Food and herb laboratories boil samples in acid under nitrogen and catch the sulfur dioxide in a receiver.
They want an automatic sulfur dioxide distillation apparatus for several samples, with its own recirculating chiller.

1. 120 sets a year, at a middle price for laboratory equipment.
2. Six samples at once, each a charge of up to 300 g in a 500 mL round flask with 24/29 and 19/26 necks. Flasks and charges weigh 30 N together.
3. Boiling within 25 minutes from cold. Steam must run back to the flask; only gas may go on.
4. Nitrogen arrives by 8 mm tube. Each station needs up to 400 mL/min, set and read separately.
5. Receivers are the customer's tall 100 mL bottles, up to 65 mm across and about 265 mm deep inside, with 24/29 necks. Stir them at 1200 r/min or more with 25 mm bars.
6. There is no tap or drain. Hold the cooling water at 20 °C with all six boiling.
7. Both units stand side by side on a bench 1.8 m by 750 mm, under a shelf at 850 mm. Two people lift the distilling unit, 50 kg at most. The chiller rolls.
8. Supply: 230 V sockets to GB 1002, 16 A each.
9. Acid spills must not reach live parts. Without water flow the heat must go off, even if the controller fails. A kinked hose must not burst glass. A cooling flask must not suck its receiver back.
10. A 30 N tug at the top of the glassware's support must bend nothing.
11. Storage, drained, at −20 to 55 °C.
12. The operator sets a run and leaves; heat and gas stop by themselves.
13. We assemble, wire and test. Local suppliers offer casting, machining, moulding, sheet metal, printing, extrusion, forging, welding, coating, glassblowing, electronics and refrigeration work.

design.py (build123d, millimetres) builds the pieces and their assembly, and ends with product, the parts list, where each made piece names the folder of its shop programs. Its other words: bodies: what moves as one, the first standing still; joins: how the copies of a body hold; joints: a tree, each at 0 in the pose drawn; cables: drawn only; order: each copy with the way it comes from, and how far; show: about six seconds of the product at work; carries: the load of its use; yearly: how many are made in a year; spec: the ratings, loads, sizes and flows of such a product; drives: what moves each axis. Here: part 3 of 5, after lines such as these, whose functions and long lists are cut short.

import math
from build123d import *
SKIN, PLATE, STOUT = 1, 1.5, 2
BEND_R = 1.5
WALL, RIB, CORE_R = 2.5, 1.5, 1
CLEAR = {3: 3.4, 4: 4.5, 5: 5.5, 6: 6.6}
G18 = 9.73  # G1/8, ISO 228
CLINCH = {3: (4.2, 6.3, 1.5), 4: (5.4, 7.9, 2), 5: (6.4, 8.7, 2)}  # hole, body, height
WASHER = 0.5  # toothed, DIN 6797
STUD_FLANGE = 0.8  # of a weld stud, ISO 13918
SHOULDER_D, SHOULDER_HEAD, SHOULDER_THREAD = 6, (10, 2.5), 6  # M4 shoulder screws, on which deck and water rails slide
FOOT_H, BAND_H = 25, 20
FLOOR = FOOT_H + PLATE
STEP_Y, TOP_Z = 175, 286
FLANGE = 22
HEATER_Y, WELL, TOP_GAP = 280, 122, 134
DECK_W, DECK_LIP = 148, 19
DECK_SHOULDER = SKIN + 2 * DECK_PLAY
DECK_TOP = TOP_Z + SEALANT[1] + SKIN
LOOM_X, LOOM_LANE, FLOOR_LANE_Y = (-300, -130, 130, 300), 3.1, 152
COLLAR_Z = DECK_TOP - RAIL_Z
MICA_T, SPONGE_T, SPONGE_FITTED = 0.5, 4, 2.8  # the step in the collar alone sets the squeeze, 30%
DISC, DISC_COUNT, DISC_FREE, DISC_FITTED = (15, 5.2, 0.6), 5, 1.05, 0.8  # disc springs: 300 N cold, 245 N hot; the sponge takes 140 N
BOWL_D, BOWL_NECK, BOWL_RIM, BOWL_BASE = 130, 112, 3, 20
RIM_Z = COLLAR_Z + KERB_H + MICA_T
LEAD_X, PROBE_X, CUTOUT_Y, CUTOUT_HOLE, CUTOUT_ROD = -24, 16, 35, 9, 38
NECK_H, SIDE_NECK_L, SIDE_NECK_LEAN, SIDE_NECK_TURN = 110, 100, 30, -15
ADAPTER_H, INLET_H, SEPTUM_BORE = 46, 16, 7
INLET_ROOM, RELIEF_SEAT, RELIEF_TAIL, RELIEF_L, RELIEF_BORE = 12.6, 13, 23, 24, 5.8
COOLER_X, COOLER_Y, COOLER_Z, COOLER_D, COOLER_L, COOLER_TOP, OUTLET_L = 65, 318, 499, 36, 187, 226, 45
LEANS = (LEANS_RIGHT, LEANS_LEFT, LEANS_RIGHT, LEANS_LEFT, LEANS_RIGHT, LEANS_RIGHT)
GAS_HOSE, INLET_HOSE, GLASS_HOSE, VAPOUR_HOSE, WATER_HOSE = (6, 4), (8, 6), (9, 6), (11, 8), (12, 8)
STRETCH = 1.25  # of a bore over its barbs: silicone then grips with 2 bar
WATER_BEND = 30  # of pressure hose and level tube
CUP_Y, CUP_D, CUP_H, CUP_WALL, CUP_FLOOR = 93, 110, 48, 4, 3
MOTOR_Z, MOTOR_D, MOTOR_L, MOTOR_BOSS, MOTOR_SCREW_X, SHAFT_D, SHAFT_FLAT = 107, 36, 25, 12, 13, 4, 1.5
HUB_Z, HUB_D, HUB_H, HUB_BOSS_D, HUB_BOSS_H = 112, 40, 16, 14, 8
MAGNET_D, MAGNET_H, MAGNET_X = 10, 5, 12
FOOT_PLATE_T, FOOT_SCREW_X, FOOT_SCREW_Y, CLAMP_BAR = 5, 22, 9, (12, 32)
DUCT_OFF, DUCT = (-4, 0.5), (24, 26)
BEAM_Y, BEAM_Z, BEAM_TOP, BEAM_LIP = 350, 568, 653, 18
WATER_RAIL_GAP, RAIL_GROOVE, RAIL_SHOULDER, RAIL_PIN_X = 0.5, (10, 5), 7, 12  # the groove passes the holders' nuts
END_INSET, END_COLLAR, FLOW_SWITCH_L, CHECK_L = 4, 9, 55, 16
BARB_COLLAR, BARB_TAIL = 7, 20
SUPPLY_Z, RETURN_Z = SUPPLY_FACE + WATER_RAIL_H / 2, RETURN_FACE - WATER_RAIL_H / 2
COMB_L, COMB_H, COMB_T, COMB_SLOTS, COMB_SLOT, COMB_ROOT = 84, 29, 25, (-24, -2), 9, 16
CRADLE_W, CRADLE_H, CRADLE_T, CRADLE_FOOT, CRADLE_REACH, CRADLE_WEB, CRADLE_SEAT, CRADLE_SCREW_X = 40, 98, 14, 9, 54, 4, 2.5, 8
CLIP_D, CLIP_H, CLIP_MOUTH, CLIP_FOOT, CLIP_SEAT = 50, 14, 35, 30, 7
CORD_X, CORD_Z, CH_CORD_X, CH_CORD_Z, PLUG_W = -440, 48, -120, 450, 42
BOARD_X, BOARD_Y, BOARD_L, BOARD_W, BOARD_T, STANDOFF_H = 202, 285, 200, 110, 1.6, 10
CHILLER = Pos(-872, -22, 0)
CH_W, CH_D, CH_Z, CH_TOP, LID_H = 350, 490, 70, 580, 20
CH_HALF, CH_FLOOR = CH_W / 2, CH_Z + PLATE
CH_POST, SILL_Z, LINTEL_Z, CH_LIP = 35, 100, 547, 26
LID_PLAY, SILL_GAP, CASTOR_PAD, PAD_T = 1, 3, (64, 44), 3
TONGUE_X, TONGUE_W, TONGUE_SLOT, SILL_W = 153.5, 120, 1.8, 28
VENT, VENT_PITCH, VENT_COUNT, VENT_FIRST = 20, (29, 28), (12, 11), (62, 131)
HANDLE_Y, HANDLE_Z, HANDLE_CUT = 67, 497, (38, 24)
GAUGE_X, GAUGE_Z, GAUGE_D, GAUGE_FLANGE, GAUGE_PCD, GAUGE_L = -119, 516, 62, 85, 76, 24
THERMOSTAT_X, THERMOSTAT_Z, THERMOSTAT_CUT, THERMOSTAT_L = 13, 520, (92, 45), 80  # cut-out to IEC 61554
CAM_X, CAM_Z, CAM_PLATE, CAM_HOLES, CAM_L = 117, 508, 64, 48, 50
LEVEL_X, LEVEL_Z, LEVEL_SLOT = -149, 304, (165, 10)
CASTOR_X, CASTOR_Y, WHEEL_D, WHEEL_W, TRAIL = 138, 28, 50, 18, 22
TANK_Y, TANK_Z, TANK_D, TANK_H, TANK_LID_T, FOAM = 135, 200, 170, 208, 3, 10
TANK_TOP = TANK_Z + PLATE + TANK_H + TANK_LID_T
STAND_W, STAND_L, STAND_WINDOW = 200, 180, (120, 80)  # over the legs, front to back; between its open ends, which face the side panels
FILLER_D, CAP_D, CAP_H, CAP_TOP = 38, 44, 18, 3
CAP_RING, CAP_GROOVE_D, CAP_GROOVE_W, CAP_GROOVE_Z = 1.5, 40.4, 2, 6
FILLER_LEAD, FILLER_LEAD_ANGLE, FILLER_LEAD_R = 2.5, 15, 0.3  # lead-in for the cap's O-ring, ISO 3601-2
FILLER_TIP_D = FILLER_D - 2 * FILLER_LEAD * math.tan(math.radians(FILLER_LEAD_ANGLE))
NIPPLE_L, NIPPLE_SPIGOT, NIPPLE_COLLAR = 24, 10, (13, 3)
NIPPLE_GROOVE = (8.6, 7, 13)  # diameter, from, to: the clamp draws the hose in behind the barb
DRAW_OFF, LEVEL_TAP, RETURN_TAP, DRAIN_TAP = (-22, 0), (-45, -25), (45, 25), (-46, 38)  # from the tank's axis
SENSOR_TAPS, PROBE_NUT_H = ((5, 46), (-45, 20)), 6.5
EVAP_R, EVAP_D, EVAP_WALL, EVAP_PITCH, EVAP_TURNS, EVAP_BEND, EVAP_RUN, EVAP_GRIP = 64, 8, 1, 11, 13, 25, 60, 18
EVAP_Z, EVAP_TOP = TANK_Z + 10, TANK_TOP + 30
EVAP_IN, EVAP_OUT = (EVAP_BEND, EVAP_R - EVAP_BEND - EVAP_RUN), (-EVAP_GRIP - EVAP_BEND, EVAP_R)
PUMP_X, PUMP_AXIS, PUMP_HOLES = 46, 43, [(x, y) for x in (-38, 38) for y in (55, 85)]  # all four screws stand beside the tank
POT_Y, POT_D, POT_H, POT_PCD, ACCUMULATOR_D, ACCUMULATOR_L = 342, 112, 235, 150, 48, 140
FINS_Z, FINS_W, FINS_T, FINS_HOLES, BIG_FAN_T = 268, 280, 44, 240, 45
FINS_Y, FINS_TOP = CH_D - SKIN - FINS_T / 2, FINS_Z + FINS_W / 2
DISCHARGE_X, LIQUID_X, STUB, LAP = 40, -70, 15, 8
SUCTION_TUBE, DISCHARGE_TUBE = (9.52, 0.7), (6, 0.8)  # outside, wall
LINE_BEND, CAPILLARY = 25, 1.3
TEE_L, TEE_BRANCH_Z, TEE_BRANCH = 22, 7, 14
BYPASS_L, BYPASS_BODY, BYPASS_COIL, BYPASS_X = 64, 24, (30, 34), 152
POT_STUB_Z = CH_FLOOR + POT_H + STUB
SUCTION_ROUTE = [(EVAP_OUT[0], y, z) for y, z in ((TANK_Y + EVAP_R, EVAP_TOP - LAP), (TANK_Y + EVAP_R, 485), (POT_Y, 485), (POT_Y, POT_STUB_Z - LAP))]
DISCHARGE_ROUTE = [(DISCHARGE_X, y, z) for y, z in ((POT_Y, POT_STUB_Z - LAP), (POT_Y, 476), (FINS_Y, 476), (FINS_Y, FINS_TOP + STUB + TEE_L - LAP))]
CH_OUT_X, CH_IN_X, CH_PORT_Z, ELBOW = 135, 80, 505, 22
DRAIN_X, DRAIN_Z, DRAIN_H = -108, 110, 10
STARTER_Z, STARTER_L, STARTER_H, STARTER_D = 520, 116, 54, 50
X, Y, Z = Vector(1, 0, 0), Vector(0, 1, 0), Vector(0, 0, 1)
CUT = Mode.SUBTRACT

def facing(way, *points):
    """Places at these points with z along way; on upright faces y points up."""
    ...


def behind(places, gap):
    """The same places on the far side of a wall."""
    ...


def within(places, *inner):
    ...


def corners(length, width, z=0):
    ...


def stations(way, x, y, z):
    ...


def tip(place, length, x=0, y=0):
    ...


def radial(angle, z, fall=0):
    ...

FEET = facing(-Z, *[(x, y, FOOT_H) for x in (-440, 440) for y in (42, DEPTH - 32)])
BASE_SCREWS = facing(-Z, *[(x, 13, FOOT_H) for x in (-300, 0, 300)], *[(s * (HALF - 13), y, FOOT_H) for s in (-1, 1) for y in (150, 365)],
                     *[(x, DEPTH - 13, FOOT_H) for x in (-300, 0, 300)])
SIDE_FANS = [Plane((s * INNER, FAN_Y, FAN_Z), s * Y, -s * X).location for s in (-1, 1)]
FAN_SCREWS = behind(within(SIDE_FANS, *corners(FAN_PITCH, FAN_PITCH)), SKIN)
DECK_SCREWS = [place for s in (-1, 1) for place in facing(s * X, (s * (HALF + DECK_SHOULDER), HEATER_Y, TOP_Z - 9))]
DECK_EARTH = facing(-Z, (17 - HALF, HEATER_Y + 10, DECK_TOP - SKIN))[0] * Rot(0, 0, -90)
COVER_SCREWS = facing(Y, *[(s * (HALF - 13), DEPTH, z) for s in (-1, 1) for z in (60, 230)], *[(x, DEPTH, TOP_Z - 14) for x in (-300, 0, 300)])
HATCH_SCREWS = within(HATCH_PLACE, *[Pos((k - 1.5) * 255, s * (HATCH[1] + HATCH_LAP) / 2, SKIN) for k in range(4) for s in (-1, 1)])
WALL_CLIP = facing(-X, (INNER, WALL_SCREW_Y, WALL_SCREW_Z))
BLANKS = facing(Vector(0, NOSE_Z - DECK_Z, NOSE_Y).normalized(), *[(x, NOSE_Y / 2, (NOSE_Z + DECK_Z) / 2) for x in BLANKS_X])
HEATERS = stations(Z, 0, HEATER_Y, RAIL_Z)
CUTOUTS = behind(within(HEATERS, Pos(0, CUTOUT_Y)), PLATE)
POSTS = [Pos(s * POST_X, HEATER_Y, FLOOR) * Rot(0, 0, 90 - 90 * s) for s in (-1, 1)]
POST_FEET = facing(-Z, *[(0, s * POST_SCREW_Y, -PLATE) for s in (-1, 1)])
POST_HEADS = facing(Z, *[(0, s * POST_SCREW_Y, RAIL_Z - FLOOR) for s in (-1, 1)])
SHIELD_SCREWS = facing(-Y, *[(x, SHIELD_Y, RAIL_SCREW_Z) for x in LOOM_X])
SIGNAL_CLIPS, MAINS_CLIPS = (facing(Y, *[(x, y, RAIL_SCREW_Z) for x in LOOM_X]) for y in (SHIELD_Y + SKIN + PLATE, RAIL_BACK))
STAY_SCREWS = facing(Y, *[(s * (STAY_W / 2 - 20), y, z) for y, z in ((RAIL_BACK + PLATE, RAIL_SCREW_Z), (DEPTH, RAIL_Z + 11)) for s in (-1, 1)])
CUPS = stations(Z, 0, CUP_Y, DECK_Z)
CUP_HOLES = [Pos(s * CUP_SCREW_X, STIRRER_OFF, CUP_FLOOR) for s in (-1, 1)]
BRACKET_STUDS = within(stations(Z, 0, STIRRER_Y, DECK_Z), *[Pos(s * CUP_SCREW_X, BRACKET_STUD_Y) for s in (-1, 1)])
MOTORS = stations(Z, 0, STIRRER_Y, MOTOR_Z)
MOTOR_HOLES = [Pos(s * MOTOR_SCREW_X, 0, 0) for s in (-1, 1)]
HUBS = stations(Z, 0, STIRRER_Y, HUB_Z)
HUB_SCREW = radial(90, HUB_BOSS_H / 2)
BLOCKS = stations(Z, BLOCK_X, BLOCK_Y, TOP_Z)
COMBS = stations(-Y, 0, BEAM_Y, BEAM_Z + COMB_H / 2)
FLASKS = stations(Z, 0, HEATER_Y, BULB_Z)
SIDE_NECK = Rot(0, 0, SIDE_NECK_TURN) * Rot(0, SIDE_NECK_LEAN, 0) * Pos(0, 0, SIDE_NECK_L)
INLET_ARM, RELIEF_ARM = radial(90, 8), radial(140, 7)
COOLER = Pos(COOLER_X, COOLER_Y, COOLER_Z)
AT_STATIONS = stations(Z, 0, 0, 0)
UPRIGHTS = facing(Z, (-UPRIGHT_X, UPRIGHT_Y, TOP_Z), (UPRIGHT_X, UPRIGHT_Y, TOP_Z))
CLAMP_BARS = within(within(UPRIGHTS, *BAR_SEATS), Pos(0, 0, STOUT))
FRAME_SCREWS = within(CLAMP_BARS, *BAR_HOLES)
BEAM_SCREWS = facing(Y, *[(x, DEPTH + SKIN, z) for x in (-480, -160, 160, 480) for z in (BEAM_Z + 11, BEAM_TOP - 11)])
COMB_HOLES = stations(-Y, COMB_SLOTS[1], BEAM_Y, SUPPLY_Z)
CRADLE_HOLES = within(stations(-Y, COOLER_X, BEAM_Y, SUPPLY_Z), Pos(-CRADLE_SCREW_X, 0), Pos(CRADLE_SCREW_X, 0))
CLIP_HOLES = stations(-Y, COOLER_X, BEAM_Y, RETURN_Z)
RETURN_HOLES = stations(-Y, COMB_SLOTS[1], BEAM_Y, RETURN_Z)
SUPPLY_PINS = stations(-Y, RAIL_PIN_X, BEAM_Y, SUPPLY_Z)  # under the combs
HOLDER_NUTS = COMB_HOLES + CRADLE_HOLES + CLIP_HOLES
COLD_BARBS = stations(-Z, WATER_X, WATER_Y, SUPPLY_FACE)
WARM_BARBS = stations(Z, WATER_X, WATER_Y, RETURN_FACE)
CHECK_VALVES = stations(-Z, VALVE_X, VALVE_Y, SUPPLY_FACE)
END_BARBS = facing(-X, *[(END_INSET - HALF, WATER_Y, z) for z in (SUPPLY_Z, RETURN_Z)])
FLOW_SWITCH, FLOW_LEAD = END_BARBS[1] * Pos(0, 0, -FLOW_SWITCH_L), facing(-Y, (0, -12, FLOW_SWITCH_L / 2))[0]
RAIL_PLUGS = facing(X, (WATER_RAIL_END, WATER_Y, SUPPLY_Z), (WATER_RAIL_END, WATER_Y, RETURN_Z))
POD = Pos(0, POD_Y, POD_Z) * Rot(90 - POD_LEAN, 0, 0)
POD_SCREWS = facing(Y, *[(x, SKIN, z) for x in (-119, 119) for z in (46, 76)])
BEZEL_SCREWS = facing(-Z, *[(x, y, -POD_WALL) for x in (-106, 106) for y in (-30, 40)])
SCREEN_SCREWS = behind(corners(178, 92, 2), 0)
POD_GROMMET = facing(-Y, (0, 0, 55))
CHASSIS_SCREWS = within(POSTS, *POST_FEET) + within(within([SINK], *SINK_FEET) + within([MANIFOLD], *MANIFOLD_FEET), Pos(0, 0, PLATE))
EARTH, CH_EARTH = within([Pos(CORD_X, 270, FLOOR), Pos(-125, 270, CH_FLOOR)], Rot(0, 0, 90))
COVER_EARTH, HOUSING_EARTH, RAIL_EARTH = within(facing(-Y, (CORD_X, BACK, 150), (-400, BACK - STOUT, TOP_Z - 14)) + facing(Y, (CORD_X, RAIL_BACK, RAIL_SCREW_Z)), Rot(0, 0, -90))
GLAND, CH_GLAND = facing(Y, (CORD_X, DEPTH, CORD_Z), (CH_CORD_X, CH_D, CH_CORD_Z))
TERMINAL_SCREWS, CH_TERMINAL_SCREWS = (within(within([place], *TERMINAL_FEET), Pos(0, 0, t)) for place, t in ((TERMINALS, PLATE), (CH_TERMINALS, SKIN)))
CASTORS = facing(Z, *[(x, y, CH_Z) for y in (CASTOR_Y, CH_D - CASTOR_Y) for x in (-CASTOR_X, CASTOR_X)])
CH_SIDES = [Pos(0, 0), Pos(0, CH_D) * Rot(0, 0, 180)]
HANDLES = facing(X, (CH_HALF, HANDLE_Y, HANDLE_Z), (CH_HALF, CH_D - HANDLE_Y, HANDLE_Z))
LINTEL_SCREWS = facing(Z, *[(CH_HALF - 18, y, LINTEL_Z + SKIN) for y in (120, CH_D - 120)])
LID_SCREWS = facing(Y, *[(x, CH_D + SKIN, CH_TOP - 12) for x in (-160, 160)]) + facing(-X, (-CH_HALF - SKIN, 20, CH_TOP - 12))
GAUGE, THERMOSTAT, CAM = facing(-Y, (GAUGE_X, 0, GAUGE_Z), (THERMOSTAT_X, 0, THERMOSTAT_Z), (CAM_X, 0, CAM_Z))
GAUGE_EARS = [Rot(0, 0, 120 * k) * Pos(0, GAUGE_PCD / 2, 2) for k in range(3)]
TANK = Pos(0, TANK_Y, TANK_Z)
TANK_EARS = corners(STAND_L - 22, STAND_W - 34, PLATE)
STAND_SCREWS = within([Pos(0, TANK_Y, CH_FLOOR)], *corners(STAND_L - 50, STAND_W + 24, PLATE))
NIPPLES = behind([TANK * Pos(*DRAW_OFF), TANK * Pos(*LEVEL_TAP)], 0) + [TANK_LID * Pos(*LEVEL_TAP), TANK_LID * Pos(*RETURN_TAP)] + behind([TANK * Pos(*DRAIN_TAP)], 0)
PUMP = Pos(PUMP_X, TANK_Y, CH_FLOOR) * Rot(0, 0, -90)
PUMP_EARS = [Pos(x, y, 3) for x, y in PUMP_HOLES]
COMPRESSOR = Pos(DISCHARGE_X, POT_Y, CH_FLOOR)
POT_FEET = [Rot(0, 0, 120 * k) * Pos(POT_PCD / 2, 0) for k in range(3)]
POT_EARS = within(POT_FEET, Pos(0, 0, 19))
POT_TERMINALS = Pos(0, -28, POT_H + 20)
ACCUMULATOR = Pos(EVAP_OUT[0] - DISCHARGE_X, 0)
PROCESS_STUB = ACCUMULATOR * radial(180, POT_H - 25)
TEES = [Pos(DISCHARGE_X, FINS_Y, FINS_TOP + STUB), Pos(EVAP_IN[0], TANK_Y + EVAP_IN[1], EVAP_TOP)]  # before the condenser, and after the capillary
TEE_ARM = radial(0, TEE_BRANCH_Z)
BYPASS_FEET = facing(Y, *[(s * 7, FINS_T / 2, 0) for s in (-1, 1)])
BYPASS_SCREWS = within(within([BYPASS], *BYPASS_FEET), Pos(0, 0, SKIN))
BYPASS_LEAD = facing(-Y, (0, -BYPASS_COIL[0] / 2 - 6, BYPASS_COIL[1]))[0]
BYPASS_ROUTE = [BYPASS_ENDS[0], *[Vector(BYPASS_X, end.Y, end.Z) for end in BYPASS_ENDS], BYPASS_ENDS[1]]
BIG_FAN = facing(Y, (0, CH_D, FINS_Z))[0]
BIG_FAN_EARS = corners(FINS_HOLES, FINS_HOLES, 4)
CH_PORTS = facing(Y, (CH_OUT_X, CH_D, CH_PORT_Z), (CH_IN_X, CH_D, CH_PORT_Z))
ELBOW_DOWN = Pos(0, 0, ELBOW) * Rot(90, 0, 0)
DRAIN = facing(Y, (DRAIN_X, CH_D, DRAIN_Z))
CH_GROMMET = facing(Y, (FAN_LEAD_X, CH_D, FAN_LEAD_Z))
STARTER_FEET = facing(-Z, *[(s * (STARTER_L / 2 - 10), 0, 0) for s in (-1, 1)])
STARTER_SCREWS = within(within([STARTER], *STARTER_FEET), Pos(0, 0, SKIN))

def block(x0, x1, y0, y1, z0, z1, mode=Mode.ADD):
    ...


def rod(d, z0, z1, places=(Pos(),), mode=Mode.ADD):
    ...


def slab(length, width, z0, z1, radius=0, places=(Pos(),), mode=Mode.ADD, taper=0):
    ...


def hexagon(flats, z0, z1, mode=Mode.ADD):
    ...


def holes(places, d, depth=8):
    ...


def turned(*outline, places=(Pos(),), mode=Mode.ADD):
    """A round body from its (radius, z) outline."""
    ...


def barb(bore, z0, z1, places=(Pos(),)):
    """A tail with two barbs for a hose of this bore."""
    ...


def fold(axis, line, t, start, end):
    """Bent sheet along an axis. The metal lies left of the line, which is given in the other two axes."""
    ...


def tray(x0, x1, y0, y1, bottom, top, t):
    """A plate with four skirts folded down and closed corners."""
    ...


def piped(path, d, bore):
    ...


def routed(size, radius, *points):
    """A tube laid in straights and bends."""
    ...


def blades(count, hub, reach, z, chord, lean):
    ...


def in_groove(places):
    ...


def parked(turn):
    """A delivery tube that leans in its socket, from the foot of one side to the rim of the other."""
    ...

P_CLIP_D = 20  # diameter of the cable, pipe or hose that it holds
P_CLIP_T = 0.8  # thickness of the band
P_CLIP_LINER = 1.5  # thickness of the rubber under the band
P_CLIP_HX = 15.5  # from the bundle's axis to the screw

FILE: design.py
# Chiller cabinet

def make_chiller_base():
    lip = CH_HALF - SILL_W
    with BuildPart() as base:
        fold("y", [(-lip, SILL_Z), (-CH_HALF, SILL_Z), (-CH_HALF, CH_Z), (CH_HALF, CH_Z), (CH_HALF, SILL_Z), (lip, SILL_Z)], PLATE, CH_POST + 0.3, CH_D - CH_POST - 0.3)
        fold("x", [(SKIN, CH_Z + FLANGE), (SKIN, CH_Z), (CH_D - SKIN, CH_Z), (CH_D - SKIN, CH_Z + FLANGE)], PLATE, BEND_R + PLATE - CH_HALF, CH_HALF - BEND_R - PLATE)
        holes(behind(CASTORS, 0), 10.5)
        slab(TONGUE_SLOT, TONGUE_W + 1, CH_Z, SILL_Z, places=within(CH_SIDES, Pos(TONGUE_X, CH_D / 2)), mode=CUT)
        holes(STAND_SCREWS + within([PUMP], *PUMP_EARS), CLINCH[4][0])
        holes(within([COMPRESSOR], *POT_FEET), CLINCH[5][0])
        holes([CH_EARTH], 4)
    return base.part


WALL_TOP = CH_TOP - SKIN - BEND_R


def make_chiller_front():
    with BuildPart() as front:
        fold("z", [(-CH_HALF, CH_POST), (-CH_HALF, 0), (CH_HALF, 0), (CH_HALF, CH_POST)], SKIN, CH_Z, WALL_TOP)
        holes([GAUGE], GAUGE_D + 1)
        holes(within([GAUGE], *GAUGE_EARS), CLINCH[3][0])
        holes(LID_SCREWS[2:], CLINCH[4][0])
        slab(*THERMOSTAT_CUT, -SKIN, 0, places=[THERMOSTAT], mode=CUT)
        holes([CAM], 12)
        holes(within([CAM], *corners(CAM_HOLES, CAM_HOLES)), CLEAR[4])
        with BuildSketch(Plane((LEVEL_X, 0, LEVEL_Z), Z, Y)):
            SlotOverall(*LEVEL_SLOT)
        extrude(amount=SKIN, mode=CUT)
    return front.part


def make_chiller_back():
    with BuildPart() as back:
        fold("z", [(CH_HALF, CH_D - CH_POST), (CH_HALF, CH_D), (-CH_HALF, CH_D), (-CH_HALF, CH_D - CH_POST)], SKIN, CH_Z, WALL_TOP)
        holes([BIG_FAN], FINS_W - 20)
        holes(within([BIG_FAN], *BIG_FAN_EARS), CLEAR[5])
        holes(CH_PORTS + DRAIN + [CH_GLAND], 16.2)
        holes(CH_GROMMET, 16)
        holes(CH_TERMINAL_SCREWS + STARTER_SCREWS + BYPASS_SCREWS, CLEAR[4])
        holes(LID_SCREWS[:2], CLINCH[4][0])
    return back.part


def make_chiller_lintel():
    top = CH_TOP - SKIN
    with BuildPart() as lintel:
        fold("y", [(CH_HALF - CH_LIP, LINTEL_Z), (CH_HALF, LINTEL_Z), (CH_HALF, top), (CH_HALF - 10, top)], SKIN, CH_POST, CH_D - CH_POST)
        holes(LINTEL_SCREWS, CLEAR[4])
    return lintel.part

def make_chiller_side():
    """It hangs on two screws, its tongue in the sill. Unscrewed, it drops the tongue into the floor too, and stands until it is lifted."""
    low, tongue = SILL_Z + SILL_GAP, TONGUE_X + SKIN / 2
    with BuildPart() as side:
        fold("y", [(tongue + 4, low), (CH_HALF, low), (CH_HALF, LINTEL_Z), (CH_HALF - CH_LIP, LINTEL_Z)], SKIN, CH_POST + 1, CH_D - CH_POST - 1)
        fold("y", [(tongue, CH_FLOOR + 0.7), (tongue, low), (tongue + 8, low)], SKIN, (CH_D - TONGUE_W) / 2, (CH_D + TONGUE_W) / 2)
        with BuildSketch(Plane((CH_HALF, *VENT_FIRST), Y, X)):
            with GridLocations(*VENT_PITCH, *VENT_COUNT, align=Align.MIN):
                Rectangle(VENT, VENT)
        extrude(amount=-SKIN, mode=CUT)
        slab(*HANDLE_CUT, -SKIN, 0, places=HANDLES, mode=CUT)
        holes(LINTEL_SCREWS, CLINCH[4][0])
    return side.part


def make_vent_filter():  # a mat behind the square vents, against dust
    (y, z), reach = VENT_FIRST, VENT / 2 + 8
    with BuildPart() as mat:
        block(CH_HALF - SKIN - 3, CH_HALF - SKIN, y - reach, y + (VENT_COUNT[0] - 1) * VENT_PITCH[0] + reach, z - reach, z + (VENT_COUNT[1] - 1) * VENT_PITCH[1] + reach)
    return mat.part


def make_chiller_lid():
    with BuildPart() as lid:
        tray(-CH_HALF - SKIN, CH_HALF + SKIN + LID_PLAY, -SKIN - LID_PLAY, CH_D + SKIN, CH_TOP - LID_H, CH_TOP, SKIN)
        holes([Pos(0, TANK_Y, CH_TOP)], FILLER_D + 3)
        holes(LID_SCREWS, CLEAR[4])
    return lid.part


def make_recessed_grip():
    with BuildPart() as grip:
        slab(HANDLE_CUT[0] + 5, HANDLE_CUT[1] + 5, 0, 1.5, 2)
        slab(HANDLE_CUT[0] - 0.2, HANDLE_CUT[1] - 0.2, -16, 0)
        slab(HANDLE_CUT[0] + 1, 10, -SKIN, -8, taper=5)
        slab(HANDLE_CUT[0] - 3, HANDLE_CUT[1] - 3, -14.5, 1.5, 2, mode=CUT)
    return grip.part


def make_castor_pad():  # spreads a castor's knocks into the base
    with BuildPart() as pad:
        slab(*CASTOR_PAD, 0, PAD_T, 4)
        rod(10.5, 0, PAD_T, mode=CUT)
    return pad.part


def make_castor_head():
    with BuildPart() as head:
        turned((0, 15), (4, 15), (5, 14), (5, 0), (16, 0), (18, -2), (18, -4), (6, -4), (6, -6.3), (8.5, -6.3), (8.5, -8.3), (0, -8.3))
    return head.part


AXLE = facing(Y, (TRAIL, 0, WHEEL_D / 2 - CH_Z))


def make_castor_fork():
    inside = WHEEL_W / 2 + 2
    with BuildPart() as fork:
        rod(36, -6.1, -4.1)
        with BuildSketch(Plane.XZ.offset(inside), Plane.XZ.offset(-inside - 2)) as legs:
            Polygon((-12, -4.1), (TRAIL - 6, -53), (TRAIL + 9, -53), (TRAIL + 9, -14), (12, -4.1), align=None)
            fillet(legs.vertices().group_by(Axis.Y)[0], 6)
        extrude(amount=2)
        block(TRAIL, TRAIL + 34, -inside, inside, -18, -15.5)
        rod(6, -inside - 4, inside + 4, AXLE)
        rod(12.1, -7, 0, mode=CUT)
    return fork.part


def make_castor_wheel():
    r, w = WHEEL_D / 2, WHEEL_W / 2
    half = [(3.05, w + 1.8), (7, w + 1.8), (7, w - 4), (r - 7, w - 4), (r - 7, w), (r - 2, w), (r, w - 2)]
    with BuildPart() as wheel:
        turned(*half, *[(x, -z) for x, z in half[::-1]], places=AXLE)
    return wheel.part


def make_gauge_case():
    r = GAUGE_D / 2
    with BuildPart() as case:
        turned((0, -GAUGE_L), (r, -GAUGE_L), (r, 0), (GAUGE_FLANGE / 2, 0), (GAUGE_FLANGE / 2, 2), (r + 3.5, 2), (r + 2.5, 8), (r - 1, 9), (r - 1, 0), (0, 0))
        barb(GAS_HOSE[1], GAUGE_L, GAUGE_L + 14, [Rot(180, 0, 0)])
        rod(2, -GAUGE_L - 14, -GAUGE_L + 6, mode=CUT)
        holes(GAUGE_EARS, CLEAR[3])
    return case.part


def make_gauge_dial():
    with BuildPart() as dial:
        rod(GAUGE_D - 2, 0, 2.5)
        rod(2.06, 0, 2.5, mode=CUT)
        slab(0.8, 5, 2.2, 2.5, places=[Rot(0, 0, 135 - 27 * k) * Pos(0, 25) for k in range(11)], mode=CUT)
    return dial.part


def make_gauge_pointer():
    with BuildPart() as pointer:
        rod(2, 0.1, 3)
        rod(7, 2.7, 4.5)
        slab(1.4, 30, 3, 3.6, places=[Rot(0, 0, 135) * Pos(0, 9)])
    return pointer.part


def make_gauge_window():
    with BuildPart() as window:
        rod(GAUGE_D - 2, 6.5, 8)
    return window.part


def make_thermostat():
    with BuildPart() as case:
        slab(96, 48, 0, 8, 2)
        slab(THERMOSTAT_CUT[0] - 0.4, THERMOSTAT_CUT[1] - 0.4, 2 - THERMOSTAT_L, 0)
        slab(THERMOSTAT_CUT[0] + 1, 14, -SKIN, -10, taper=5)
        slab(76, 22, 7.5, 8, 1, [Pos(0, 8)], CUT)
        rod(5, -THERMOSTAT_L, 2 - THERMOSTAT_L, [Pos(x, y) for x in range(-30, 31, 20) for y in (-12, 12)])
    return case.part


def make_thermostat_keys():
    with BuildPart() as keys:
        slab(11, 6, 8, 9, 2.5, [Pos(18 * (k - 1.5), -13) for k in range(4)])
    return keys.part


def make_cam_switch_plate():
    with BuildPart() as plate:
        slab(CAM_PLATE, CAM_PLATE, 0, 6, 4)
        rod(8.1, 0, 6, mode=CUT)
        with Locations(*corners(CAM_HOLES, CAM_HOLES, 6)):
            CounterBoreHole(CLEAR[4] / 2, 4.3, 3.5)
    return plate.part


def make_cam_switch_body():
    with BuildPart() as body:
        slab(58, 58, 2 - CAM_L, -SKIN, 4)
        rod(7, -CAM_L, 2 - CAM_L, corners(24, 30))
        rod(8.1, -20, 0, mode=CUT)
        holes(corners(CAM_HOLES, CAM_HOLES), 4, 12)
    return body.part


def make_cam_switch_knob():
    with BuildPart() as knob:
        turned((0, -18), (4, -18), (4, 6.2), (28, 6.2), (28, 20), (25, 23), (0, 23))
        slab(13, 52, 23, 38, 4, taper=4)
    return knob.part


# Chiller: water side

def make_tank_stand():  # open toward both side panels: pincers reach the tank's clamps from the left, and the pump comes out to the right
    near, far, foot = TANK_Y - STAND_W / 2, TANK_Y + STAND_W / 2, CH_FLOOR + PLATE
    with BuildPart() as stand:
        fold("x", [(far + FLANGE, foot), (far, foot), (far, TANK_Z), (near, TANK_Z), (near, foot), (near - FLANGE, foot)], PLATE, -STAND_L / 2, STAND_L / 2)
        holes([TANK], TANK_D - 30)
        holes(STAND_SCREWS, CLEAR[4])
        holes(within([TANK], *TANK_EARS), CLINCH[4][0])
        slab(*STAND_WINDOW, near, far, 12, facing(Y, (0, 0, (foot + TANK_Z) / 2)), CUT)  # air for the pump's motor
    return stand.part


def make_tank_floor():
    with BuildPart() as floor:
        slab(STAND_L, STAND_W - 14, 0, PLATE, 6)
        holes(TANK_EARS, CLEAR[4])
        holes([Pos(*spot, PLATE) for spot in (DRAW_OFF, LEVEL_TAP, DRAIN_TAP)], NIPPLE_SPIGOT + 0.3)
    return floor.part


def make_tank_shell():
    with BuildPart() as shell:
        rod(TANK_D, 0, TANK_H)
        rod(TANK_D - 2 * SKIN, 0, TANK_H, mode=CUT)
    return shell.part


def make_tank_lid():
    with BuildPart() as lid:
        rod(TANK_D - 1, -TANK_LID_T, 0)
        holes([Pos()], FILLER_D - 2 * PLATE)
        holes([Pos(*LEVEL_TAP), Pos(*RETURN_TAP)], NIPPLE_SPIGOT + 0.3)
        holes([Pos(*EVAP_IN), Pos(*EVAP_OUT)], EVAP_D + 0.2)
        holes([Pos(*spot) for spot in SENSOR_TAPS], 9)
    return lid.part


NECK_L = CH_TOP + 1 + CAP_H - CAP_TOP - TANK_TOP


def make_filler_neck():
    with BuildPart() as neck:
        turned((0, 0), (FILLER_D / 2, 0), (FILLER_D / 2, NECK_L - FILLER_LEAD), (FILLER_TIP_D / 2, NECK_L), (0, NECK_L))
        fillet(neck.edges().filter_by(GeomType.CIRCLE).sort_by(Axis.Z)[1:], FILLER_LEAD_R)
        rod(FILLER_D - 2 * PLATE, 0, NECK_L, mode=CUT)
    return neck.part


def make_filler_cap():
    with BuildPart() as cap:
        rod(CAP_D, 0, CAP_H)
        rod(FILLER_D + 0.3, 0, CAP_H - CAP_TOP, mode=CUT)
        chamfer(cap.edges().group_by(Axis.Z)[0], 0.5)
        chamfer(cap.edges().group_by(Axis.Z)[-1], 1)
        rod(CAP_GROOVE_D, CAP_GROOVE_Z, CAP_GROOVE_Z + CAP_GROOVE_W, mode=CUT)
        rod(2, 0, CAP_H, mode=CUT)  # vent
    return cap.part


def make_cap_o_ring():  # holds the cap on the neck
    with BuildPart() as ring:
        Torus((FILLER_D + CAP_GROOVE_D) / 4, CAP_RING / 2)
    return ring.part


NIPPLE_D, NIPPLE_BORE = STRETCH * WATER_HOSE[1], 5.5
NIPPLE_LINE = [(3.5, NIPPLE_L), (NIPPLE_D / 2, NIPPLE_L - 3), (NIPPLE_D / 2, NIPPLE_COLLAR[1]), (NIPPLE_COLLAR[0] / 2, NIPPLE_COLLAR[1]),
               (NIPPLE_COLLAR[0] / 2, 0), (NIPPLE_SPIGOT / 2, 0), (NIPPLE_SPIGOT / 2, -PLATE)]


def make_tank_nipple():
    with BuildPart() as nipple:
        turned(*NIPPLE_LINE, (NIPPLE_BORE / 2, -PLATE), (NIPPLE_BORE / 2, NIPPLE_L))
        root, low, high = NIPPLE_GROOVE
        turned((root / 2, low), (NIPPLE_D, low), (NIPPLE_D, high), (root / 2, high), mode=CUT)
    return nipple.part


def make_tank_foam():
    with BuildPart() as foam:
        rod(TANK_D + 2 * FOAM, 0, TANK_H)
        rod(TANK_D, 0, TANK_H, mode=CUT)
    return foam.part


def make_tank_probe(length):
    with BuildPart() as probe:
        rod(5, -length, 0)
        rod(8, -8, 0)
        hexagon(13, 0, 6)
        rod(7, 6, 18)
    return probe.part


PUMP_INLET, PUMP_OUTLET, PUMP_TAP = (facing(way, (0, 0, PUMP_AXIS))[0] for way in (-Y, -X, X))


def make_pump():
    with BuildPart() as pump:
        turned((0, 15), (30, 15), (36, 10), (36, -14), (34, -16), (34, -92), (30, -96), (0, -96), places=[PUMP_INLET])
        block(-46, 46, 26, 94, 0, 3)
        block(-15, 15, 26, 90, 3, 14)
        barb(WATER_HOSE[1], 15, 35, [PUMP_INLET])
        barb(WATER_HOSE[1], 35, 56, [PUMP_OUTLET])
        barb(GAS_HOSE[1], 35, 50, [PUMP_TAP])
        rod(58, -8, 8, [PUMP_INLET], CUT)
        rod(24.1, -40, 0, [PUMP_INLET], CUT)
        rod(NIPPLE_BORE, 0, 56, [PUMP_INLET, PUMP_OUTLET], CUT)
        rod(2, 0, 50, [PUMP_TAP], CUT)
        holes(PUMP_EARS, CLEAR[4])
    return pump.part


def make_pump_impeller():
    with BuildPart() as impeller:
        turned((0, -39.9), (12, -39.9), (12, -7), (25, -7), (25, -5), (0, -5), places=[PUMP_INLET])
        slab(17, 2, -5, 6, places=[PUMP_INLET * Rot(0, 0, 60 * k) * Pos(16, 0) for k in range(6)])
    return impeller.part


def make_port_elbow():
    down = [ELBOW_DOWN]
    with BuildPart() as elbow:
        rod(16, -10, 0)
        hexagon(22, 0, 6)
        rod(18, 6, ELBOW + 9)
        rod(14, 0, 14, down)
        barb(WATER_HOSE[1], 14, 34, down)
        barb(WATER_HOSE[1], 10, 30, [Rot(180, 0, 0)])
        rod(NIPPLE_BORE, -30, ELBOW + 3, mode=CUT)
        rod(5, 0, 34, down, CUT)
    return elbow.part


def make_drain_port():
    with BuildPart() as port:
        rod(16, -10, 0)
        hexagon(22, 0, DRAIN_H)
        barb(WATER_HOSE[1], 10, 30, [Rot(180, 0, 0)])
        rod(NIPPLE_BORE, -30, DRAIN_H, mode=CUT)
        holes([Pos(0, 0, DRAIN_H)], G18, 9)
    return port.part


LEVEL_Y = SKIN + 2 + WATER_HOSE[0] / 2


def make_level_clip():
    with BuildPart() as clip:
        slab(20, 14, 0, 2)
        slab(15, 14, 2, 12)
        rod(WATER_HOSE[0], -7, 7, facing(Y, (0, 0, LEVEL_Y - SKIN)), CUT)
    return clip.part


def make_level_tube():
    low, high = tip(NIPPLES[1], 4), tip(NIPPLES[2], 4)
    under, over = (tip(nipple, NIPPLE_L + 2 + WATER_BEND).Z for nipple in NIPPLES[1:3])
    return routed(WATER_HOSE, WATER_BEND, low, (low.X, low.Y, under), (LEVEL_X, low.Y, under), (LEVEL_X, LEVEL_Y, under), (LEVEL_X, LEVEL_Y, over), (high.X, high.Y, over), high)


def make_suction_hose():
    start, end = tip(NIPPLES[0], 4), tip(PUMP * PUMP_INLET, 16)
    return routed(WATER_HOSE, 28, start, (start.X, start.Y, end.Z), end)


def make_pressure_hose():
    start, end = tip(PUMP * PUMP_OUTLET, 37), tip(CH_PORTS[0], -11)
    lane = start.Y + BARB_TAIL + WATER_BEND
    return routed(WATER_HOSE, WATER_BEND, start, (start.X, lane, start.Z), (end.X, lane, start.Z), (end.X, lane, end.Z), end)


def make_tank_hose():
    start, end = tip(CH_PORTS[1], -11), tip(NIPPLES[3], 4)
    return routed(WATER_HOSE, 30, start, (start.X, 300, start.Z), (end.X, end.Y, start.Z), end)


def make_drain_hose():
    start, end = tip(NIPPLES[4], 4), tip(DRAIN[0], -11)
    return routed(WATER_HOSE, 28, start, (start.X, start.Y, 135), (end.X, start.Y, 130), (end.X, 310, end.Z), end)


def make_gauge_tube():
    start, end = tip(PUMP * PUMP_TAP, 37), tip(GAUGE, -GAUGE_L - 1)
    return routed(GAS_HOSE, 20, start, (start.X, 62, start.Z), (end.X, 62, start.Z), (end.X, 62, end.Z), end)


# Chiller: refrigerant side

def socket(d, top, places):
    """A copper stub that takes a brazed tube of d."""
    rod(d + 2, top - 3 * STUB, top, places)
    rod(d + 0.1, top - LAP, top, places, CUT)
    rod(d - 1.6, top - 2 * STUB, top, places, CUT)


def accumulator(cover=0, mode=Mode.ADD):
    """The compressor's suction accumulator and its pipe into the shell, larger all round by cover."""
    r, neck, low, high = ACCUMULATOR_D / 2 + cover, 7 + cover, POT_H - ACCUMULATOR_L, POT_H + cover / 2
    turned((0, low - 40 - cover), (neck, low - 40 - cover), (neck, low - cover / 2), (r, low + 12 - cover / 2), (r, high - 12), (neck, high), (0, high), places=[ACCUMULATOR], mode=mode)
    rod(12 + 2 * cover, 0, r + 8, [ACCUMULATOR * radial(0, low - 32)], mode)


def make_compressor():
    with BuildPart() as compressor:
        rod(POT_D, 14, POT_H)
        fillet(compressor.edges().filter_by(GeomType.CIRCLE), 14)
        slab(POT_PCD / 2 + 26, 28, 12, 15, 13, within(POT_FEET, Pos(-POT_PCD / 4, 0)))
        rod(20, -19, 0, POT_EARS)
        holes(POT_EARS, CLEAR[5], 19)
        slab(44, 30, -25, 0, 6, [POT_TERMINALS])
        accumulator()
        socket(SUCTION_TUBE[0], POT_H + STUB, [ACCUMULATOR])
        socket(DISCHARGE_TUBE[0], POT_H + STUB, [Pos()])
        socket(DISCHARGE_TUBE[0], 3 * STUB, [PROCESS_STUB])
    return compressor.part


def make_accumulator_foam():  # wrapped on after brazing, against sweat; pared thin where it passes the compressor's shell
    stub = SUCTION_TUBE[0] + 2
    with BuildPart() as foam:
        accumulator(FOAM)
        rod(stub + 2 * FOAM, POT_H, POT_H + STUB, [ACCUMULATOR])
        accumulator(mode=CUT)
        rod(stub, POT_H, POT_H + STUB, [ACCUMULATOR], CUT)
        rod(DISCHARGE_TUBE[0] + 2, 0, 3 * STUB, [PROCESS_STUB], CUT)
        rod(POT_D + 1, 0, POT_H + STUB, mode=CUT)
    return foam.part


def make_service_valve():  # 1/4 inch SAE flare, capped: the circuit is leak-tested, evacuated and charged with 400 g of R410A here
    with BuildPart() as valve:
        rod(DISCHARGE_TUBE[0], -LAP, 25)
        hexagon(11, 25, 31)
        rod(10, 31, 35)
        hexagon(14, 35, 47)
        rod(4, -LAP, 30, mode=CUT)
    return valve.part


def make_finned_condenser():
    middle = -SKIN - FINS_T / 2
    with BuildPart() as condenser:
        slab(FINS_W, FINS_W, -SKIN - FINS_T, -SKIN)
        slab(6, FINS_W - 60, -SKIN - FINS_T, 0, places=[Pos(x, 0) for x in range(-108, 109, 9)], mode=CUT)
        rod(9, -FINS_W / 2 - 8, FINS_W / 2 + 8, facing(X, *[(0, y, middle) for y in (-75, -25, 25, 75)]))
        socket(DISCHARGE_TUBE[0], STUB, facing(Y, (-DISCHARGE_X, FINS_W / 2, middle), (-LIQUID_X, FINS_W / 2, middle)))
        holes(BIG_FAN_EARS, 5, 18)
    return condenser.part


def make_chiller_fan():
    with BuildPart() as fan:
        slab(FINS_W, FINS_W, 0, 4, 12)
        rod(FINS_W - 14, 4, BIG_FAN_T)
        rod(FINS_W - 20, 0, BIG_FAN_T, mode=CUT)
        with BuildSketch(Plane.XY.offset(BIG_FAN_T)):  # finger guard
            for radius in range(124, 44, -8):
                Circle(radius)
                Circle(radius - 2, mode=CUT)
            Circle(44)
            Rectangle(FINS_W - 16, 6)
            Rectangle(6, FINS_W - 16)
        extrude(amount=-3)
        rod(30, 14, BIG_FAN_T - 3)
        holes(BIG_FAN_EARS, CLEAR[5])
    return fan.part


def make_chiller_fan_rotor():
    with BuildPart() as rotor:
        rod(84, 4, BIG_FAN_T - 3.2)
        blades(5, 40, FINS_W / 2 - 13, 20, 52, 30)
        rod(30.08, 13.9, BIG_FAN_T, mode=CUT)
    return rotor.part


def make_starter_box():  # closed, and on the back wall above the vents, 140 from the nearest
    with BuildPart() as box:
        slab(STARTER_L - 2, STARTER_H - 2, 0, STARTER_D - 8, 4)
        slab(STARTER_L, STARTER_H, STARTER_D - 8, STARTER_D, 5)
        holes(STARTER_FEET, 4, 9)
    return box.part


def make_evaporator_coil():
    top, rise = EVAP_TOP - EVAP_Z, EVAP_PITCH * EVAP_TURNS
    size = (EVAP_D, EVAP_D - 2 * EVAP_WALL)
    with BuildPart() as coil:
        with BuildLine() as turns:
            add(Rot(0, 0, 90) * Edge.make_helix(EVAP_PITCH, rise, EVAP_R))
        with BuildSketch(Plane((0, EVAP_R, 0), z_dir=-X)):
            Circle(size[0] / 2)
            Circle(size[1] / 2, mode=CUT)
        sweep(path=turns.wire(), is_frenet=True)
        with BuildLine() as lead_in:
            FilletPolyline((*EVAP_IN, top), (*EVAP_IN, 0), (EVAP_BEND, EVAP_R - EVAP_BEND, 0), radius=EVAP_BEND)
            TangentArc((EVAP_BEND, EVAP_R - EVAP_BEND, 0), (0, EVAP_R, 0), tangent=Y)
        piped(lead_in.wire(), *size)
        with BuildLine() as lead_out:
            grip = Line((0, EVAP_R, rise), (-EVAP_GRIP, EVAP_R, rise))
            bend = TangentArc(grip @ 1, (*EVAP_OUT, rise + EVAP_BEND), tangent=-X)
            Line(bend @ 1, (*EVAP_OUT, top))
        piped(lead_out.wire(), *size)
    return coil.part


def make_suction_line():
    return routed((SUCTION_TUBE[0], SUCTION_TUBE[0] - 2 * SUCTION_TUBE[1]), LINE_BEND, *SUCTION_ROUTE)


def make_suction_foam():  # slit, and closed round the line after brazing, against sweat
    first, *bends, last = SUCTION_ROUTE
    bore = SUCTION_TUBE[0] + 0.1
    return routed((bore + 2 * FOAM, bore), LINE_BEND, (*first[:2], TANK_TOP), *bends, (*last[:2], POT_STUB_Z))


def make_discharge_line():
    return routed((DISCHARGE_TUBE[0], DISCHARGE_TUBE[0] - 2 * DISCHARGE_TUBE[1]), LINE_BEND, *DISCHARGE_ROUTE)


def make_bypass_tee():
    d = DISCHARGE_TUBE[0]
    with BuildPart() as tee:
        rod(d - 0.1, -LAP, 0)
        rod(d + 3, 0, TEE_L)
        rod(d + 2, 0, TEE_BRANCH, [TEE_ARM])
        rod(d - 1.6, -LAP, TEE_L, mode=CUT)
        rod(d - 2, 0, TEE_BRANCH, [TEE_ARM], CUT)
        holes([Pos(0, 0, TEE_L), TEE_ARM * Pos(0, 0, TEE_BRANCH)], d + 0.1, LAP)
    return tee.part


def make_bypass_valve():
    """Sends hot gas past condenser and capillary into the coil while the water is cold enough, so the compressor starts once a run."""
    d, half, body, along = DISCHARGE_TUBE[0], BYPASS_L / 2, BYPASS_BODY / 2, [radial(0, 0)]
    with BuildPart() as valve:
        block(-body, body, -10, FINS_T / 2, -9, 9)
        rod(d, -half - LAP, 0, along)
        rod(d + 2, 0, half, along)
        rod(12, 9, 12)
        rod(BYPASS_COIL[0], 12, 12 + BYPASS_COIL[1])
        slab(14, 14, -9, 0, 2, [BYPASS_LEAD])
        rod(d - 2, -half - LAP, half, along, CUT)
        rod(d + 0.1, half - LAP, half, along, CUT)
        holes(BYPASS_FEET, 4, 9)
    return valve.part


def make_bypass_line():
    return routed((DISCHARGE_TUBE[0], DISCHARGE_TUBE[0] - 2 * DISCHARGE_TUBE[1]), LINE_BEND, *BYPASS_ROUTE)


def make_drier():  # with its capillary
    seat = Pos(LIQUID_X, FINS_Y, FINS_TOP + STUB - LAP)
    end = TEES[1] * Pos(0, 0, TEE_L)
    loops = [(LIQUID_X + x, y, 500 - k) for k, (x, y) in enumerate(((0, 300), (-35, 300), (-35, 380), (0, 380)) * 3)]
    with BuildPart() as drier:
        add(routed((2.4, CAPILLARY), 12, tip(seat, 62), (LIQUID_X, FINS_Y, 502), *loops, (LIQUID_X, 86, 484), (EVAP_IN[0], 86, 484), tip(end, 484 - end.position.Z), tip(end, 6)))
        turned((2, 0), (3, 0), (3, 14), (9, 20), (9, 54), (2, 62), (CAPILLARY / 2, 62), (8, 53), (8, 21), (2, 15), places=[seat])
        turned((2, -LAP), (DISCHARGE_TUBE[0] / 2, -LAP), (DISCHARGE_TUBE[0] / 2, 3), (2, 6), (CAPILLARY / 2, 6), places=[end])
    return drier.part


# Standard parts

def make_pan_screw(d, length):
    head, high = {2.9: (5.5, 2.4), 3: (5.6, 2.4), 4: (8, 3.1), 5: (9.5, 3.7)}[d]
    point = 0.12 * d if d in CLEAR else 0.8 * d
    with BuildPart() as screw:
        turned((0, -length), (max(d / 2 - point, 0.1 * d), -length), (d / 2, point - length), (d / 2, 0), (head / 2, 0), (head / 2, 0.5 * high), (0.33 * head, high), (0, high))
        slab(0.5 * head, 0.2 * d, 0.4 * high, high, places=[Pos(), Rot(0, 0, 90)], mode=CUT)
    return screw.part


def make_locked_screw(d, length):
    with BuildPart() as screw:
        with Locations((0, 0, WASHER)):
            add(make_pan_screw(d, length))
        rod(2 * d + 0.2, 0, WASHER)
    return screw.part


def make_shoulder_screw(shoulder):
    (head, high), end = SHOULDER_HEAD, -shoulder - SHOULDER_THREAD
    with BuildPart() as screw:
        turned((0, end), (1.5, end), (2, end + 0.5), (2, -shoulder), (SHOULDER_D / 2, -shoulder), (SHOULDER_D / 2, 0), (head / 2, 0), (head / 2, high - 1), (head / 2 - 1, high), (0, high))
        hexagon(2.5, high - 2, high, CUT)
    return screw.part


def make_cup_screw():
    with BuildPart() as screw:
        turned((0, -8), (1.5, -8), (1.5, -1.86), (3.36, 0), (0, 0))
        hexagon(2, -1.3, 0, CUT)
    return screw.part


def make_set_screw():
    with BuildPart() as screw:
        turned((0, -5), (1.1, -5), (1.5, -4.6), (1.5, 0), (0, 0))
        hexagon(1.5, -2, 0, CUT)
    return screw.part


def make_nut(d, flats, high):
    with BuildPart() as nut:
        hexagon(flats, 0, high)
        rod(d, 0, high, mode=CUT)
    return nut.part


def make_toothed_washer():  # DIN 6797 A
    with BuildPart() as washer:
        rod(8, 0, WASHER)
        slab(2, 0.9, 0, WASHER, places=[Rot(0, 0, 45 * k) * Pos(4, 0) for k in range(8)], mode=CUT)
        rod(4.3, 0, WASHER, mode=CUT)
    return washer.part


def make_clinch_nut(d):
    hole, body, high = CLINCH[d]
    with BuildPart() as nut:
        rod(hole, -0.9, 0)
        rod(body, 0, high)
        rod(d, -0.9, high, mode=CUT)
    return nut.part


def make_standoff():  # its head is sunk flush in the sheet and isn't drawn
    with BuildPart() as standoff:
        rod(4.2, 0, STANDOFF_H)
        rod(3, 0, STANDOFF_H, mode=CUT)
    return standoff.part


def make_clinch_stud(d, length):  # its head is sunk flush in the sheet and isn't drawn
    with BuildPart() as stud:
        rod(d, 0, length)
    return stud.part


def make_weld_stud():  # ISO 13918 PT M4x12, which needs no hole in the deck
    with BuildPart() as stud:
        rod(4, 0, 12)
        rod(5.5, 0, STUD_FLANGE)
    return stud.part


def make_rubber_foot():
    with BuildPart() as foot:
        turned((2.7, 0), (19, 0), (16, FOOT_H), (6.5, FOOT_H), (6.5, 7), (2.7, 7))
    return foot.part


def make_hose_barb(thread, bore, collar=3):
    length, flats, tail = (7, 14, collar + BARB_TAIL) if thread == G18 else (6, 8, 14)
    with BuildPart() as fitting:
        rod(thread, -length, 0)
        hexagon(flats, 0, collar)
        barb(bore, collar, tail)
        rod(0.65 * bore, -length, tail, mode=CUT)
    return fitting.part


def make_rail_plug():
    with BuildPart() as plug:
        rod(G18, -7, 0)
        rod(14, 0, 4)
        hexagon(5, -1, 4, CUT)
    return plug.part


def make_blanking_plug():
    with BuildPart() as plug:
        turned((0, 1.4), (3, 1.2), (4.5, 0), (3.2, 0), (3.2, -SKIN), (3.55, -SKIN), (2.9, -6), (2.2, -6), (2.4, 0), (0, 0))
    return plug.part


def make_grommet():
    with BuildPart() as grommet:
        turned((6, 2), (9.5, 2), (9.5, 0), (8, 0), (8, -SKIN), (8.8, -SKIN), (8, -SKIN - 2), (6, -SKIN - 2))
    return grommet.part


# Where each copy stands

def raised(places, gap):
    return within(places, Pos(0, 0, gap))


def in_chiller(places):
    return within([CHILLER], *places)


def placed(name, piece):
    return [place * piece for place in PLACES[name]]


HOME = [Pos()]
LOOM_CLIPS = within(SIGNAL_CLIPS + MAINS_CLIPS, Pos(0, -P_CLIP_HX) * Rot(0, 0, 90)) + within(WALL_CLIP, Pos(-P_CLIP_HX, 0))
LOOM_OFF, LOOM_LEGS = P_CLIP_D / 2 + P_CLIP_LINER + P_CLIP_T, 2 * P_CLIP_T + 0.2
EARTHS, GLANDS = [EARTH, CHILLER * CH_EARTH, COVER_EARTH, HOUSING_EARTH, RAIL_EARTH], [GLAND, CHILLER * CH_GLAND]
LUG_SEATS = EARTHS + raised([DECK_EARTH], STUD_FLANGE)
PLUGS = facing(-X, (-280, 490, PLUG_W / 2), (-860, 620, PLUG_W / 2))
PORT_TAILS, ELBOW_TAILS = behind(CH_PORTS + DRAIN, 15), within(CH_PORTS, ELBOW_DOWN * Pos(0, 0, 19))
NIPPLE_TAILS = within(raised(NIPPLES, NIPPLE_GROOVE[1] + 0.5), Rot(0, 0, 90))  # the clamps' ears face the nearer side panel
NIPPLE_TAILS[3] *= Rot(0, 0, 180)
CLAMPED = {
    "Suction hose": in_chiller([NIPPLE_TAILS[0], PUMP * PUMP_INLET * Pos(0, 0, 20)]),
    "Pressure hose": in_chiller([PUMP * PUMP_OUTLET * Pos(0, 0, 40) * Rot(0, 0, 90), PORT_TAILS[0]]),
    "Tank hose": in_chiller([PORT_TAILS[1], NIPPLE_TAILS[3]]),
    "Level tube": in_chiller(NIPPLE_TAILS[1:3]),
    "Drain hose": in_chiller([NIPPLE_TAILS[4], PORT_TAILS[2]]),
    "Supply hose": [CHILLER * ELBOW_TAILS[0], END_BARBS[0] * Pos(0, 0, END_COLLAR + 5)],
    "Return hose": [CHILLER * ELBOW_TAILS[1], END_BARBS[1] * Pos(0, 0, END_COLLAR + 5)],
}
PLACES = {
    "Base tray": HOME,
    "Foot nut": behind(FEET, PLATE),
    "Rubber foot": FEET,
    "Foot screw": raised(FEET, 7),
    "Front shell": HOME,
    "Left wall": HOME,
    "Right wall": HOME,
    "Top rail": HOME,
    "Base nut": behind(BASE_SCREWS, PLATE + SKIN),
    "Base screw": BASE_SCREWS,
    "Heater deck": HOME,
    "Deck sealant": facing(Z, *[(0, HEATER_Y + s * (TOP_GAP + DECK_W) / 4, TOP_Z) for s in (-1, 1)]),
    "Deck nut": behind(DECK_SCREWS, DECK_SHOULDER + SKIN),
    "Deck stud": [DECK_EARTH],
    "Deck screw": DECK_SCREWS,
    "Rear cover": HOME,
    "Cover nut": behind(COVER_SCREWS[:4], 2 * SKIN) + behind(COVER_SCREWS[4:], SKIN + STOUT),
    "Cover screw": COVER_SCREWS,
    "Service hatch": HOME,
    "Hatch nut": behind(HATCH_SCREWS, 2 * SKIN),
    "Hatch screw": HATCH_SCREWS,
    "Blanking plug": BLANKS,
    "Pod": HOME,

    "Bezel": [POD],
    "Touchscreen": [POD],
    "Screen screw": within([POD], *SCREEN_SCREWS),
    "Bezel screw": within([POD], *BEZEL_SCREWS),
    "Pod screw": POD_SCREWS,
    "Grommet": POD_GROMMET + in_chiller(CH_GROMMET),
    "Fan frame": SIDE_FANS,
    "Fan rotor": SIDE_FANS,
    "Fan screw": FAN_SCREWS,
    "Rail post": POSTS,
    "Post nut": behind(within(POSTS, *POST_FEET, *POST_HEADS), PLATE + STOUT),
    "Heater rail": HOME,
    "Rail screw": within(POSTS, *POST_HEADS),
    "Chassis screw": CHASSIS_SCREWS,
    "Heat shield": HOME,
    "Shield screw": SHIELD_SCREWS,
    "Shield nut": raised(SIGNAL_CLIPS, LOOM_LEGS),
    "Loom clip band": LOOM_CLIPS,
    "Loom clip liner": LOOM_CLIPS,
    "Loom nut": behind(MAINS_CLIPS, PLATE),
    "Loom screw": raised(MAINS_CLIPS, LOOM_LEGS),
    "Wall screw": behind(WALL_CLIP, SKIN),
    "Wall nut": raised(WALL_CLIP, LOOM_LEGS),
    "Floor clip": facing(Z, *[(x, FLOOR_LANE_Y + 10, FLOOR) for x in (-320, -160, 20, 320)]),
    "Rail stay": HOME,
    "Stay nut": behind(STAY_SCREWS[:2], 2 * PLATE) + behind(STAY_SCREWS[2:], SKIN + PLATE),
    "Stay screw": STAY_SCREWS,
    "Heater can": HEATERS,
    "Insulation cup": HEATERS,
    "Collar seal": stations(Z, 0, HEATER_Y, DECK_TOP),
    "Bowl collar": raised(HEATERS, COLLAR_Z),
    "Rim gasket": raised(HEATERS, RIM_Z - MICA_T),
    "Heater bowl": HEATERS,
    "Bowl spring": behind(HEATERS, PLATE),
    "Bowl nut": behind(HEATERS, PLATE + DISC_COUNT * DISC_FITTED),
    "Thermocouple": behind(within(HEATERS, Pos(PROBE_X, 0)), -BOWL_BASE),
    "Cut-out": CUTOUTS,
    "Cut-out nut": behind(CUTOUTS, PLATE),
    "Receiver cup": CUPS,
    "Cup screw": within(CUPS, *CUP_HOLES),
    "Stirrer bracket": MOTORS,
    "Bracket nut": behind(within(CUPS, *CUP_HOLES), CUP_FLOOR + SKIN + PLATE),
    "Bracket stud": behind(BRACKET_STUDS, 0),
    "Stud nut": behind(BRACKET_STUDS, SKIN + PLATE),
    "Stirrer motor": MOTORS,
    "Stirrer rotor": MOTORS,
    "Motor screw": raised(within(MOTORS, *MOTOR_HOLES), PLATE),
    "Stirrer hub": HUBS,
    "Magnet": within(HUBS, *[Pos(s * MAGNET_X, 0, HUB_H - MAGNET_H) for s in (-1, 1)]),
    "Set screw": raised(within(HUBS, HUB_SCREW), SHAFT_FLAT + 5),
    "Deck block": BLOCKS,
    "Block nut": behind(BLOCKS, SKIN),
    "Block screw": raised(BLOCKS, WALL),
    "Upright": UPRIGHTS,
    "Foot plate": UPRIGHTS,
    "Clamp bar": CLAMP_BARS,
    "Frame screw": raised(FRAME_SCREWS, FOOT_PLATE_T),
    "Duct grommet": [UPRIGHTS[1] * Pos(*DUCT_OFF, BEAM_Z + PLATE - TOP_Z)],
    "Beam": HOME,
    "Port cap": HOME,
    "End cap": HOME,
    "Beam cover": HOME,
    "Beam nut": behind(BEAM_SCREWS, SKIN + PLATE) + behind(HOLDER_NUTS, PLATE),
    "Beam screw": BEAM_SCREWS,
    "Supply rail": HOME,
    "Return rail": HOME,
    "Return screw": raised(in_groove(RETURN_HOLES), RAIL_SHOULDER),
    "Supply rail screw": raised(in_groove(SUPPLY_PINS), RAIL_SHOULDER),
    "Flow switch": [FLOW_SWITCH],
    "Rail plug": RAIL_PLUGS,
    "End barb": END_BARBS,
    "Water barb": COLD_BARBS + WARM_BARBS,
    "Check valve": CHECK_VALVES,
    "Gas barb": raised(CHECK_VALVES, CHECK_L),
    "Hose comb": COMBS,
    "Comb screw": raised(COMB_HOLES, COMB_ROOT),
    "Condenser cradle": stations(Z, COOLER_X, BEAM_Y, COOLER_Z - CRADLE_FOOT),
    "Cradle screw": raised(CRADLE_HOLES, CRADLE_SEAT),
    "Condenser clip": stations(Z, COOLER_X, COOLER_Y, RETURN_Z),
    "Clip screw": raised(CLIP_HOLES, CLIP_SEAT),
    "Flask": FLASKS,
    "Flask adapter": raised(FLASKS, NECK_H),
    "Gas inlet": within(FLASKS, SIDE_NECK),
    "Septum": raised(within(FLASKS, SIDE_NECK), INLET_H),
    "Flask relief": raised(within(FLASKS, SIDE_NECK * RELIEF_ARM), RELIEF_SEAT),
    "Condenser jacket": within(AT_STATIONS, COOLER),
    "Condenser coil": within(AT_STATIONS, COOLER),
    "Stopper": raised(within(AT_STATIONS, COOLER), COOLER_TOP),
    "Adapter clip": raised(FLASKS, NECK_H),
    "Joint clip": within(FLASKS, SIDE_NECK) + raised(within(AT_STATIONS, COOLER), COOLER_TOP),
    "Delivery tube": [place * parked(turn) for place, turn in zip(AT_STATIONS, LEANS)],
    "Vapour hose": AT_STATIONS,
    "Cold hose": AT_STATIONS,
